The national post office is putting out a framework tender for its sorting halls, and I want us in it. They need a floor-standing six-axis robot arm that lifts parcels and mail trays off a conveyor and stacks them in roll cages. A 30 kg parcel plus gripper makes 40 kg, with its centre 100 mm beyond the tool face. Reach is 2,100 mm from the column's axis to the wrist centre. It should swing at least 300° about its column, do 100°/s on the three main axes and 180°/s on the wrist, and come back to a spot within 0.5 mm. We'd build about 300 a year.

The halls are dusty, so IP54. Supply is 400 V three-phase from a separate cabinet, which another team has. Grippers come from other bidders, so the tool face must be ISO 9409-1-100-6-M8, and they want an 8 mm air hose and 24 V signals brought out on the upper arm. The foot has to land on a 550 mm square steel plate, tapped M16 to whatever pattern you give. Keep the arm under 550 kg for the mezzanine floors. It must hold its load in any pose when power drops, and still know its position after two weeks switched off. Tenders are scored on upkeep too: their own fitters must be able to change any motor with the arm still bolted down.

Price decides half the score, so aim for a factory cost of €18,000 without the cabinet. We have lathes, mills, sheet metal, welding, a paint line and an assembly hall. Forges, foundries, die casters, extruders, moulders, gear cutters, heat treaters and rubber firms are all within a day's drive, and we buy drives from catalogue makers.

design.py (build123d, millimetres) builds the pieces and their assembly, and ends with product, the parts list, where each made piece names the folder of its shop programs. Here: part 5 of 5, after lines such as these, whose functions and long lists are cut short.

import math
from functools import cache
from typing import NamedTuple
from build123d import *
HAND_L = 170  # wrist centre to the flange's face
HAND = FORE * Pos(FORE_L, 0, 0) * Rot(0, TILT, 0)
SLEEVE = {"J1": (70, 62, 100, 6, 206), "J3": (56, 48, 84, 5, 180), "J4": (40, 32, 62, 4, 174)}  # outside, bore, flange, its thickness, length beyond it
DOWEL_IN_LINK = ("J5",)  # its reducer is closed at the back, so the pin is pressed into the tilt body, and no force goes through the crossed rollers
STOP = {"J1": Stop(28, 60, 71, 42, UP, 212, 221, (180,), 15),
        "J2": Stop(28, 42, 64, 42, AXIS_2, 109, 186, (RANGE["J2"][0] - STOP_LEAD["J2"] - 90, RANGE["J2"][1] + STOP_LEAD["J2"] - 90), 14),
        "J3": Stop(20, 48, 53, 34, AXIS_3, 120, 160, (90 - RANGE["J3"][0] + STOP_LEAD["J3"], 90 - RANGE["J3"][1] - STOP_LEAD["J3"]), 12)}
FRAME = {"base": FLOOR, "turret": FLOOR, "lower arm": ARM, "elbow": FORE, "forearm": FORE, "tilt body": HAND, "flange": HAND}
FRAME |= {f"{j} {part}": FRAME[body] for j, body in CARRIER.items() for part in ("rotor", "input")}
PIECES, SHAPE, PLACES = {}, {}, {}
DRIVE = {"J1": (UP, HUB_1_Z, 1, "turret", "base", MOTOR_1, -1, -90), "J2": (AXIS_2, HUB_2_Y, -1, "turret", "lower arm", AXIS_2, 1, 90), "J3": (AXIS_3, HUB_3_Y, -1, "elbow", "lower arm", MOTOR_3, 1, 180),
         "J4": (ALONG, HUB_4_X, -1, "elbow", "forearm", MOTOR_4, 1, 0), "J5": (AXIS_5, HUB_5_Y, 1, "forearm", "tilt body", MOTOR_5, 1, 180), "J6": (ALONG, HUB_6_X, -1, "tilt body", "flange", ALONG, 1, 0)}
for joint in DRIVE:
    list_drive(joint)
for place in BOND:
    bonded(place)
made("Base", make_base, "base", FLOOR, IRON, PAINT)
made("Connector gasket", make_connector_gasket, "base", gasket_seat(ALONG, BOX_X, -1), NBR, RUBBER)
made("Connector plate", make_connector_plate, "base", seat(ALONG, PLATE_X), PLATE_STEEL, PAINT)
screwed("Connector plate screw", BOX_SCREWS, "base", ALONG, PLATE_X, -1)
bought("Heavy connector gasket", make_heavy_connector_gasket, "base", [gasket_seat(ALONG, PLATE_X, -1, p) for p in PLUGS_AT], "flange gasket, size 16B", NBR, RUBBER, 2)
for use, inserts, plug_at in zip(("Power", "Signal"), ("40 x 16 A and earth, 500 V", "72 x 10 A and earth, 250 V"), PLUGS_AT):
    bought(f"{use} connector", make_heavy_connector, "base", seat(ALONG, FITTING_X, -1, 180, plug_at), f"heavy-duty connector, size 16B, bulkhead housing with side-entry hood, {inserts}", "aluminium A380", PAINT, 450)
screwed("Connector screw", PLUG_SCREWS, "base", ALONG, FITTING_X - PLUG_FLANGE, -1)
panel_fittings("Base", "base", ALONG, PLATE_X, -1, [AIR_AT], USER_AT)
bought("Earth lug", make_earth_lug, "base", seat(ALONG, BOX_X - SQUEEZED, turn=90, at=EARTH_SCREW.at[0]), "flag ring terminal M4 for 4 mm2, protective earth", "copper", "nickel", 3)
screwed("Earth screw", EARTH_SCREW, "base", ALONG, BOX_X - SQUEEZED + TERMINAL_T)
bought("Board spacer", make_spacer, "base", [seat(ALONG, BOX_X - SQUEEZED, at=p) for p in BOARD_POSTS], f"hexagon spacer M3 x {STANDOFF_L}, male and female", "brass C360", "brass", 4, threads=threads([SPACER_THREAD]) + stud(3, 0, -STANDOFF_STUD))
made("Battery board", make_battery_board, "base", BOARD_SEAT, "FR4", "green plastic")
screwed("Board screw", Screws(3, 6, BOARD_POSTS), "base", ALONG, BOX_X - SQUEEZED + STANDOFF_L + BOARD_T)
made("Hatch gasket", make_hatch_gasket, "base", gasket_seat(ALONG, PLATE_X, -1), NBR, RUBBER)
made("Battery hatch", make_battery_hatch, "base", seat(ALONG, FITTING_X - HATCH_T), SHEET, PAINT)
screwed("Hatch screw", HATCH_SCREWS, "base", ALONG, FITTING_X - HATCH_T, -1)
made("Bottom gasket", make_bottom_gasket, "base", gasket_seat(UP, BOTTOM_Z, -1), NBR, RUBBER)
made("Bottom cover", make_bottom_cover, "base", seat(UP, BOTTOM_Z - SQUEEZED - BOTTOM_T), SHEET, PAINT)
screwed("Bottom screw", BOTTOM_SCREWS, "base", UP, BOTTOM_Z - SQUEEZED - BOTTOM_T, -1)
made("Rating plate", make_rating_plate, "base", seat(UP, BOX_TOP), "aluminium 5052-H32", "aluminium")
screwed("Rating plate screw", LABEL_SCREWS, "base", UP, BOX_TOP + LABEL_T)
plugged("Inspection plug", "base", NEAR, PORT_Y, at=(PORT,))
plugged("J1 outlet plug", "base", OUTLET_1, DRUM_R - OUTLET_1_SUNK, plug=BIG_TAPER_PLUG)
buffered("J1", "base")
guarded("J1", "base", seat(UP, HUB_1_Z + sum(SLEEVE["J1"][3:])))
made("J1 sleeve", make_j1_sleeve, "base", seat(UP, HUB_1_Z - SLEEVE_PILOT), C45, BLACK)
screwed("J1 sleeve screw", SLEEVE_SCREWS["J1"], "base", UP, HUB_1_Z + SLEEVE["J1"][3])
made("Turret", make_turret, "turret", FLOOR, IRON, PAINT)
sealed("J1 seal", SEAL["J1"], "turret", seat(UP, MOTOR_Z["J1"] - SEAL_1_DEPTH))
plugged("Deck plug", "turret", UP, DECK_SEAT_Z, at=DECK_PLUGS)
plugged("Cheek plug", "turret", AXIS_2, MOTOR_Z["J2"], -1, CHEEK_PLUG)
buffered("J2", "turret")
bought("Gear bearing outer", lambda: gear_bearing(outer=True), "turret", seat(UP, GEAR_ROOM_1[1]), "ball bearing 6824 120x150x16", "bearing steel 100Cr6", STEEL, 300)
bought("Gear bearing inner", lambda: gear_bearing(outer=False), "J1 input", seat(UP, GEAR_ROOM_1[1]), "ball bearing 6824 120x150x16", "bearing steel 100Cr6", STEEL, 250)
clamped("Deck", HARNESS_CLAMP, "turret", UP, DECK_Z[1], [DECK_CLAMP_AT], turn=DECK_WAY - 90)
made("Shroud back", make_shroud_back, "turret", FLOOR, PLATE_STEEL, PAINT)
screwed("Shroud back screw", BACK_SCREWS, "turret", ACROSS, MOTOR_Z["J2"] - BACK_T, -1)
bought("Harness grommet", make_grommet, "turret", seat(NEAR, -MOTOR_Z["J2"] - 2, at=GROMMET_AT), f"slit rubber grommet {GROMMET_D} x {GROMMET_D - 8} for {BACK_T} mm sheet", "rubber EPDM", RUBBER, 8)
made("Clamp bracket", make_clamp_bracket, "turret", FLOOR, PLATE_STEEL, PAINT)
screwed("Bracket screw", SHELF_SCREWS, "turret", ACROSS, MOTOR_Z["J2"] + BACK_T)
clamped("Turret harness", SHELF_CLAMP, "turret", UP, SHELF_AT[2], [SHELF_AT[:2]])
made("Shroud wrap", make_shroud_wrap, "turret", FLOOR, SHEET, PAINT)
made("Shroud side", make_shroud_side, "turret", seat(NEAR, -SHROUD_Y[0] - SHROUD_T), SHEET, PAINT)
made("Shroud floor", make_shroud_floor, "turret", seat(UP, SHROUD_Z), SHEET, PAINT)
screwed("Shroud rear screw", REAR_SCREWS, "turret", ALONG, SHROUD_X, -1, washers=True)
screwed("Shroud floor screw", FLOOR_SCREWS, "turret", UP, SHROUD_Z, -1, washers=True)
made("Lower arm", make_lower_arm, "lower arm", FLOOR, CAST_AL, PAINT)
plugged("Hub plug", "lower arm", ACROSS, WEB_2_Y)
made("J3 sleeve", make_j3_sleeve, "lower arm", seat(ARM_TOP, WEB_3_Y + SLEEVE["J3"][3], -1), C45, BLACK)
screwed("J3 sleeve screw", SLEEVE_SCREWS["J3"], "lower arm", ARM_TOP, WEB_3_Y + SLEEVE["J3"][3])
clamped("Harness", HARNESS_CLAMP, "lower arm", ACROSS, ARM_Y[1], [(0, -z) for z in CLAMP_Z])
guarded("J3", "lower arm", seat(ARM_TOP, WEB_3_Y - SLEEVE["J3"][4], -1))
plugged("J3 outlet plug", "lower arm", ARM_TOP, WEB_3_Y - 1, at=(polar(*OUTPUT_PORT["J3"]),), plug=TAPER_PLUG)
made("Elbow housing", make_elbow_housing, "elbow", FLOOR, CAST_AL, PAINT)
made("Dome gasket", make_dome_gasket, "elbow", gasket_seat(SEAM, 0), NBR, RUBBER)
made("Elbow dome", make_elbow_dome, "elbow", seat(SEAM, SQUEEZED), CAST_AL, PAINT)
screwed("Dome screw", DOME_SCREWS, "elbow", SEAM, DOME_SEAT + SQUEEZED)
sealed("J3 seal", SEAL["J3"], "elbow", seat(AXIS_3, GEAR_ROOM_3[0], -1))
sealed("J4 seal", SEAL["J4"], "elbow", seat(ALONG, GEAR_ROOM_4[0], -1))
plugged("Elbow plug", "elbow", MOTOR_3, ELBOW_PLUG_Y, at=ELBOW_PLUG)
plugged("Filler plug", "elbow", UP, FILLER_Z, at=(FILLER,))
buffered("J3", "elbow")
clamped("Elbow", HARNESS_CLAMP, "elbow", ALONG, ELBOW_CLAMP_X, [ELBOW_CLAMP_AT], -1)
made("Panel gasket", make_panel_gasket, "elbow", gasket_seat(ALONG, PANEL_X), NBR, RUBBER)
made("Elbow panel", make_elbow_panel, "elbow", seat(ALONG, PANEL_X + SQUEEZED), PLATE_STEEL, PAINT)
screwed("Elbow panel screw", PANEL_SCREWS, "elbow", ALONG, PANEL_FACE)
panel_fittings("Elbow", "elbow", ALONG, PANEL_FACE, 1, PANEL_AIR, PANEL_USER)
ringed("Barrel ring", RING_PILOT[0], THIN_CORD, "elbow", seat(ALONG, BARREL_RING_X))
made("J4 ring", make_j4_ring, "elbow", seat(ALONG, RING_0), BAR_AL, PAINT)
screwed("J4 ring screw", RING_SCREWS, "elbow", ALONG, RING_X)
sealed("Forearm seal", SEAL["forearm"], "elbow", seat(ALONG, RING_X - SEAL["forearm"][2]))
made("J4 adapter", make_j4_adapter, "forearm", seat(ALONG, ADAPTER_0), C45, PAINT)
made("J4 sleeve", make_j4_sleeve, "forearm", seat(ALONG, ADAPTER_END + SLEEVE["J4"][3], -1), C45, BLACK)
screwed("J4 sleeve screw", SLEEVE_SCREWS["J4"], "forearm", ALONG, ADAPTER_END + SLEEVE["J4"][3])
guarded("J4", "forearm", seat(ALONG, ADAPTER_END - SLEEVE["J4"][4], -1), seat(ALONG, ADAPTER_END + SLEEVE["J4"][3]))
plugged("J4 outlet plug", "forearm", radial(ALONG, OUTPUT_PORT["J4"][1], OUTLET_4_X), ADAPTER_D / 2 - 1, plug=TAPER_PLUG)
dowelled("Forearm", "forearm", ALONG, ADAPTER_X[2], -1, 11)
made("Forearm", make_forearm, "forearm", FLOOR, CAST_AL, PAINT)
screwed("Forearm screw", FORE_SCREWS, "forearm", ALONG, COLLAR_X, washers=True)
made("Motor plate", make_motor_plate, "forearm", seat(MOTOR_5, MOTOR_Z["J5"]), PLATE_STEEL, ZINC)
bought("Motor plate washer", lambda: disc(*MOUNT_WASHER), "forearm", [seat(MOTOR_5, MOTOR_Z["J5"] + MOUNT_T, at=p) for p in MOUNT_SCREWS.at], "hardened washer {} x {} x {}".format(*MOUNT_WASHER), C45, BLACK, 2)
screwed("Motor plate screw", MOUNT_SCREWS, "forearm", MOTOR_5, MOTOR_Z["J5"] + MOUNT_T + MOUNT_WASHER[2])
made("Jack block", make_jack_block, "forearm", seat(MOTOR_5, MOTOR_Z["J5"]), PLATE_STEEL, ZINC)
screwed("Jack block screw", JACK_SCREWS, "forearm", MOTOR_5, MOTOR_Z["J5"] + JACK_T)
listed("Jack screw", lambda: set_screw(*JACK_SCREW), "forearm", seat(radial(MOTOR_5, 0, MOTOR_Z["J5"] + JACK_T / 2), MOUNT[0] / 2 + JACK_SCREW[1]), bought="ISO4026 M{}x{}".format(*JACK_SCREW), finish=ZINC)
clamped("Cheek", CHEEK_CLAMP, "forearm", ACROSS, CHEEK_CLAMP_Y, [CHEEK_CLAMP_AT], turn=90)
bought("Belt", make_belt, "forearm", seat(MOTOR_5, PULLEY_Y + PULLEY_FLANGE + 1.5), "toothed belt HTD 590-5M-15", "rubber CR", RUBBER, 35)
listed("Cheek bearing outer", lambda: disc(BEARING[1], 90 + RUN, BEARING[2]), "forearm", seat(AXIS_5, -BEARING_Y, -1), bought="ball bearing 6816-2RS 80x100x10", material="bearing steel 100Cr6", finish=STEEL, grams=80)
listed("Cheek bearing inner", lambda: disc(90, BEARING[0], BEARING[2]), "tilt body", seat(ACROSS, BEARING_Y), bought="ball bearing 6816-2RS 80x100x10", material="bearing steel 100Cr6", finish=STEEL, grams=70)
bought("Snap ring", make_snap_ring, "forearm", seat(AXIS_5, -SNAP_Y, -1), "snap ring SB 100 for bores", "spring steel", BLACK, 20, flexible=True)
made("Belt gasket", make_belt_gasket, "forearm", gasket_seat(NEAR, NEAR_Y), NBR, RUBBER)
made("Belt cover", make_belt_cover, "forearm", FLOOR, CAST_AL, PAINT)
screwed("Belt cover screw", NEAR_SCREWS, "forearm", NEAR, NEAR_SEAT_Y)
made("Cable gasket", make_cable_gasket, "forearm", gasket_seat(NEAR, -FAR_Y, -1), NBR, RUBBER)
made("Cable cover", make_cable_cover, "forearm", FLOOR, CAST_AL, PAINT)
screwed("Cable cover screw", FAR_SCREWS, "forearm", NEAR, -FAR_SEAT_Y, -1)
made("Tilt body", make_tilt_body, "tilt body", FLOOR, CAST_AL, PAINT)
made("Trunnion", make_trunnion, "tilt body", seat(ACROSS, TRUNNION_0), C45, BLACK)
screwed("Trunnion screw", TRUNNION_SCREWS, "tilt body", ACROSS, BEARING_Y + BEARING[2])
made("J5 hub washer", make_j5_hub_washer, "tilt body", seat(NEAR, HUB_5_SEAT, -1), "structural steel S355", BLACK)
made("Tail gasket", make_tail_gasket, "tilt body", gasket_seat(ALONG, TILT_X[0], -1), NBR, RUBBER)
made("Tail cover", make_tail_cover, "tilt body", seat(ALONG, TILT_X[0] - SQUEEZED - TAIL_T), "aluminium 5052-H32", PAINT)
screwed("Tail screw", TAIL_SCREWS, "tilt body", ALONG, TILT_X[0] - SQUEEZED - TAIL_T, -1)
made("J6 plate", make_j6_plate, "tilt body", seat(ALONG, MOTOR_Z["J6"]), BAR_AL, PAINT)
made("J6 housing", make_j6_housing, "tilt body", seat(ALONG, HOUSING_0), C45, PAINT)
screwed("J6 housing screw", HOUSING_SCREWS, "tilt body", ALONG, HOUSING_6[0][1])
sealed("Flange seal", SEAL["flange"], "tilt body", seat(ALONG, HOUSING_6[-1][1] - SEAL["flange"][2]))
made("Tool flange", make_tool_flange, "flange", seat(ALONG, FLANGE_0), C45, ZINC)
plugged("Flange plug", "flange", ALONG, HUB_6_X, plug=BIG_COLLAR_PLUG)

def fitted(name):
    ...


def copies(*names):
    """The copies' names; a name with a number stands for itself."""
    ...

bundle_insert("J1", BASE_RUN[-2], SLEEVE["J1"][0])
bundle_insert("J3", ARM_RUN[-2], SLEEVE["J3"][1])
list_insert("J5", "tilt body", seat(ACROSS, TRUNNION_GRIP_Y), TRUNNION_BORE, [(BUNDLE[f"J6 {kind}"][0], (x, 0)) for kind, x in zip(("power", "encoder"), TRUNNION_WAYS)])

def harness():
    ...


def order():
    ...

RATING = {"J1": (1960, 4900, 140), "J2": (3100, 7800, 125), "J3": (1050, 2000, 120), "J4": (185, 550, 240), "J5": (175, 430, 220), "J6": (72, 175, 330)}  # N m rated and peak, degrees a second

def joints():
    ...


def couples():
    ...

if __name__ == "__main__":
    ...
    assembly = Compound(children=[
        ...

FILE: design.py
        *fitted("Filler plug ring"),  # Filler plug ring
        *fitted("Filler plug"),  # Filler plug
        *fitted("J3 buffer"),  # J3 buffer
        *fitted("J3 stop pin"),  # J3 stop pin
        *fitted("J3 stop screw"),  # J3 stop screw
        *fitted("Elbow clamp"),  # Elbow clamp
        *fitted("Elbow clamp screw"),  # Elbow clamp screw
        *fitted("Elbow panel screw"),  # Elbow panel screw
        *fitted("Elbow air seal"),  # Elbow air seal
        *fitted("Elbow socket gasket"),  # Elbow socket gasket
        *fitted("Elbow air fitting"),  # Elbow air fitting
        *fitted("Elbow user socket"),  # Elbow user socket
        *fitted("Elbow socket screw"),  # Elbow socket screw
        *fitted("Barrel ring"),  # Barrel ring
        *fitted("J4 ring screw"),  # J4 ring screw
        *fitted("Forearm seal"),  # Forearm seal
        *fitted("J3 centre gear"),  # J3 centre gear
        *fitted("J3 pinion"),  # J3 pinion
        *fitted("J4 centre gear"),  # J4 centre gear
        *fitted("J4 pinion"),  # J4 pinion
        *fitted("J3 motor rotor"),  # J3 motor rotor
        *fitted("J3 gear screw"),  # J3 gear screw
        *fitted("J3 shaft screw"),  # J3 shaft screw
        *fitted("J3 reducer input"),  # J3 reducer input
        *fitted("J4 motor rotor"),  # J4 motor rotor
        *fitted("J4 gear screw"),  # J4 gear screw
        *fitted("J4 shaft screw"),  # J4 shaft screw
        *fitted("J4 reducer input"),  # J4 reducer input
        *fitted("J4 adapter"),  # J4 adapter
        *fitted("J4 sleeve"),  # J4 sleeve
        *fitted("Forearm"),  # Forearm
        *fitted("Motor plate"),  # Motor plate
        *fitted("Belt gasket"),  # Belt gasket
        *fitted("Belt cover"),  # Belt cover
        *fitted("Cable gasket"),  # Cable gasket
        *fitted("Cable cover"),  # Cable cover
        *fitted("J4 reducer output"),  # J4 reducer output
        *fitted("J4 hub screw"),  # J4 hub screw
        *fitted("J4 dowel"),  # J4 dowel
        *fitted("J4 face ring"),  # J4 face ring
        *fitted("J4 sleeve ring"),  # J4 sleeve ring
        *fitted("J5 motor stator"),  # J5 motor stator
        *fitted("J5 motor brake"),  # J5 motor brake
        *fitted("J5 motor encoder"),  # J5 motor encoder
        *fitted("J5 motor screw"),  # J5 motor screw
        *fitted("J5 reducer case"),  # J5 reducer case
        *fitted("J5 case washer"),  # J5 case washer
        *fitted("J5 case screw"),  # J5 case screw
        *fitted("J4 sleeve screw"),  # J4 sleeve screw
        *fitted("Forearm dowel"),  # Forearm dowel
        *fitted("Forearm screw"),  # Forearm screw
        *fitted("Motor plate screw"),  # Motor plate screw
        *fitted("Belt"),  # Belt
        *fitted("Cheek bearing outer"),  # Cheek bearing outer
        *fitted("Snap ring"),  # Snap ring
        *fitted("Belt cover screw"),  # Belt cover screw
        *fitted("Cable cover screw"),  # Cable cover screw
        *fitted("J4 cable guard"),  # J4 cable guard
        *fitted("Forearm washer"),  # Forearm washer
        *fitted("Motor plate washer"),  # Motor plate washer
        *fitted("Jack block"),  # Jack block
        *fitted("Jack block screw"),  # Jack block screw
        *fitted("Jack screw"),  # Jack screw
        *fitted("Cheek clamp"),  # Cheek clamp
        *fitted("Cheek clamp screw"),  # Cheek clamp screw
        *fitted("Pulley"),  # Pulley
        *fitted("Pulley flange"),  # Pulley flange
        *fitted("J5 motor rotor"),  # J5 motor rotor
        *fitted("J5 shaft screw"),  # J5 shaft screw
        *fitted("J5 pulley screw"),  # J5 pulley screw
        *fitted("J5 reducer input"),  # J5 reducer input
        *fitted("Tilt body"),  # Tilt body
        *fitted("Trunnion"),  # Trunnion
        *fitted("Tail gasket"),  # Tail gasket
        *fitted("Tail cover"),  # Tail cover
        *fitted("J6 plate"),  # J6 plate
        *fitted("J6 housing"),  # J6 housing
        *fitted("J5 reducer output"),  # J5 reducer output
        *fitted("J5 hub screw"),  # J5 hub screw
        *fitted("J5 dowel"),  # J5 dowel
        *fitted("J5 hub washer"),  # J5 hub washer
        *fitted("J5 cable insert"),  # J5 cable insert
        *fitted("J6 motor stator"),  # J6 motor stator
        *fitted("J6 motor brake"),  # J6 motor brake
        *fitted("J6 motor encoder"),  # J6 motor encoder
        *fitted("J6 motor screw"),  # J6 motor screw
        *fitted("J6 reducer case"),  # J6 reducer case
        *fitted("J6 case screw"),  # J6 case screw
        *fitted("J6 motor ring"),  # J6 motor ring
        *fitted("Cheek bearing inner"),  # Cheek bearing inner
        *fitted("Trunnion screw"),  # Trunnion screw
        *fitted("Tail screw"),  # Tail screw
        *fitted("J6 housing screw"),  # J6 housing screw
        *fitted("Flange seal"),  # Flange seal
        *fitted("J6 motor rotor"),  # J6 motor rotor
        *fitted("J6 shaft screw"),  # J6 shaft screw
        *fitted("J6 reducer input"),  # J6 reducer input
        *fitted("Tool flange"),  # Tool flange
        *fitted("J6 reducer output"),  # J6 reducer output
        *fitted("J6 hub screw"),  # J6 hub screw
        *fitted("J6 dowel"),  # J6 dowel
        *fitted("Flange plug ring"),  # Flange plug ring
        *fitted("Flange plug"),  # Flange plug
    ])
    product = {
        "name": "Six-axis industrial arm, 2,100 mm reach, 40 kg",
        "yearly": 300,
        "pieces": PIECES,
        "bodies": {body: on_it for body in FRAME if (on_it := [f"{name}-{k + 1}" for name, places in PLACES.items() for k, (own, _) in enumerate(places) if own == body])},
        "joins": [["Shroud wrap-1", "Shroud side-1", "weld"], ["Shroud floor-1", "Shroud side-1", "weld"], ["Shroud floor-1", "Shroud wrap-1", "weld"],  # TIG, ground flush; the free edges are broken by hand at the same bench
                  ["J1 seal-1", "Turret-1", "press"], ["J3 seal-1", "Elbow housing-1", "press"], ["J4 seal-1", "Elbow housing-1", "press"], ["Forearm seal-1", "J4 ring-1", "press"], ["Flange seal-1", "J6 housing-1", "press"],
                  ["J1 cable insert-1", "Base-1", "press"], ["J3 cable insert-1", "J3 sleeve-1", "press"], ["J5 cable insert-1", "Trunnion-1", "press"],
                  *([guard, f"{j} sleeve-1", "press"] for j in SLEEVE for guard in copies(f"{j} cable guard")),
                  *([*pair, "press"] for j in STOP for pair in zip(copies(f"{j} buffer"), copies(f"{j} stop pin"))), ["Gear bearing inner-1", "J1 centre gear-1", "press"],
                  *([f"{j} dowel-1", f"{j} reducer output-1", "press"] for j in DRIVE if j not in DOWEL_IN_LINK), ["J5 dowel-1", "Tilt body-1", "press"], ["Forearm dowel-1", "Forearm-1", "press"],
                  ["Snap ring-1", "Forearm-1", "snap"], ["Cheek bearing inner-1", "Trunnion-1", "press"]],
        "joints": list(joints()),
        "couples": list(couples()),
        "drives": [{"joint": j, "by": [f"{j} motor stator-1", f"{j} motor rotor-1"], "rated": rated, "peak": peak, "speed": speed, "brake": True} for j, (rated, peak, speed) in RATING.items()],
        "tools": [{"on": "Tool flange-1", "at": [round(v, 1) for v in (HAND * Pos(HAND_L + 100, 0, 0)).position], "payload_kg": 40}],
        "cables": list(harness()),
        "order": order(),
        "show": [{"move": {"J1": -70, "J2": 55, "J3": -15, "J5": 43}, "seconds": 1.3}, {"move": {"J2": 75, "J3": -8, "J5": 16, "J6": 90}, "seconds": 0.7},
                 {"move": {"J2": 30, "J3": -35, "J5": 88}, "seconds": 0.8}, {"move": {"J1": 105, "J4": 90, "J5": 50, "J6": -180}, "seconds": 1.6},
                 {"move": {"J1": 0, "J2": 0, "J3": 0, "J4": 0, "J5": 0, "J6": 0}, "seconds": 1.6}],
        "stands": False,
        "mounted": ["Base-1"],
        "spec": {"grams": 450000, "volts": 400, "ip": 54, "mates": [["Tool flange-1", "PCD 100"]]},
    }
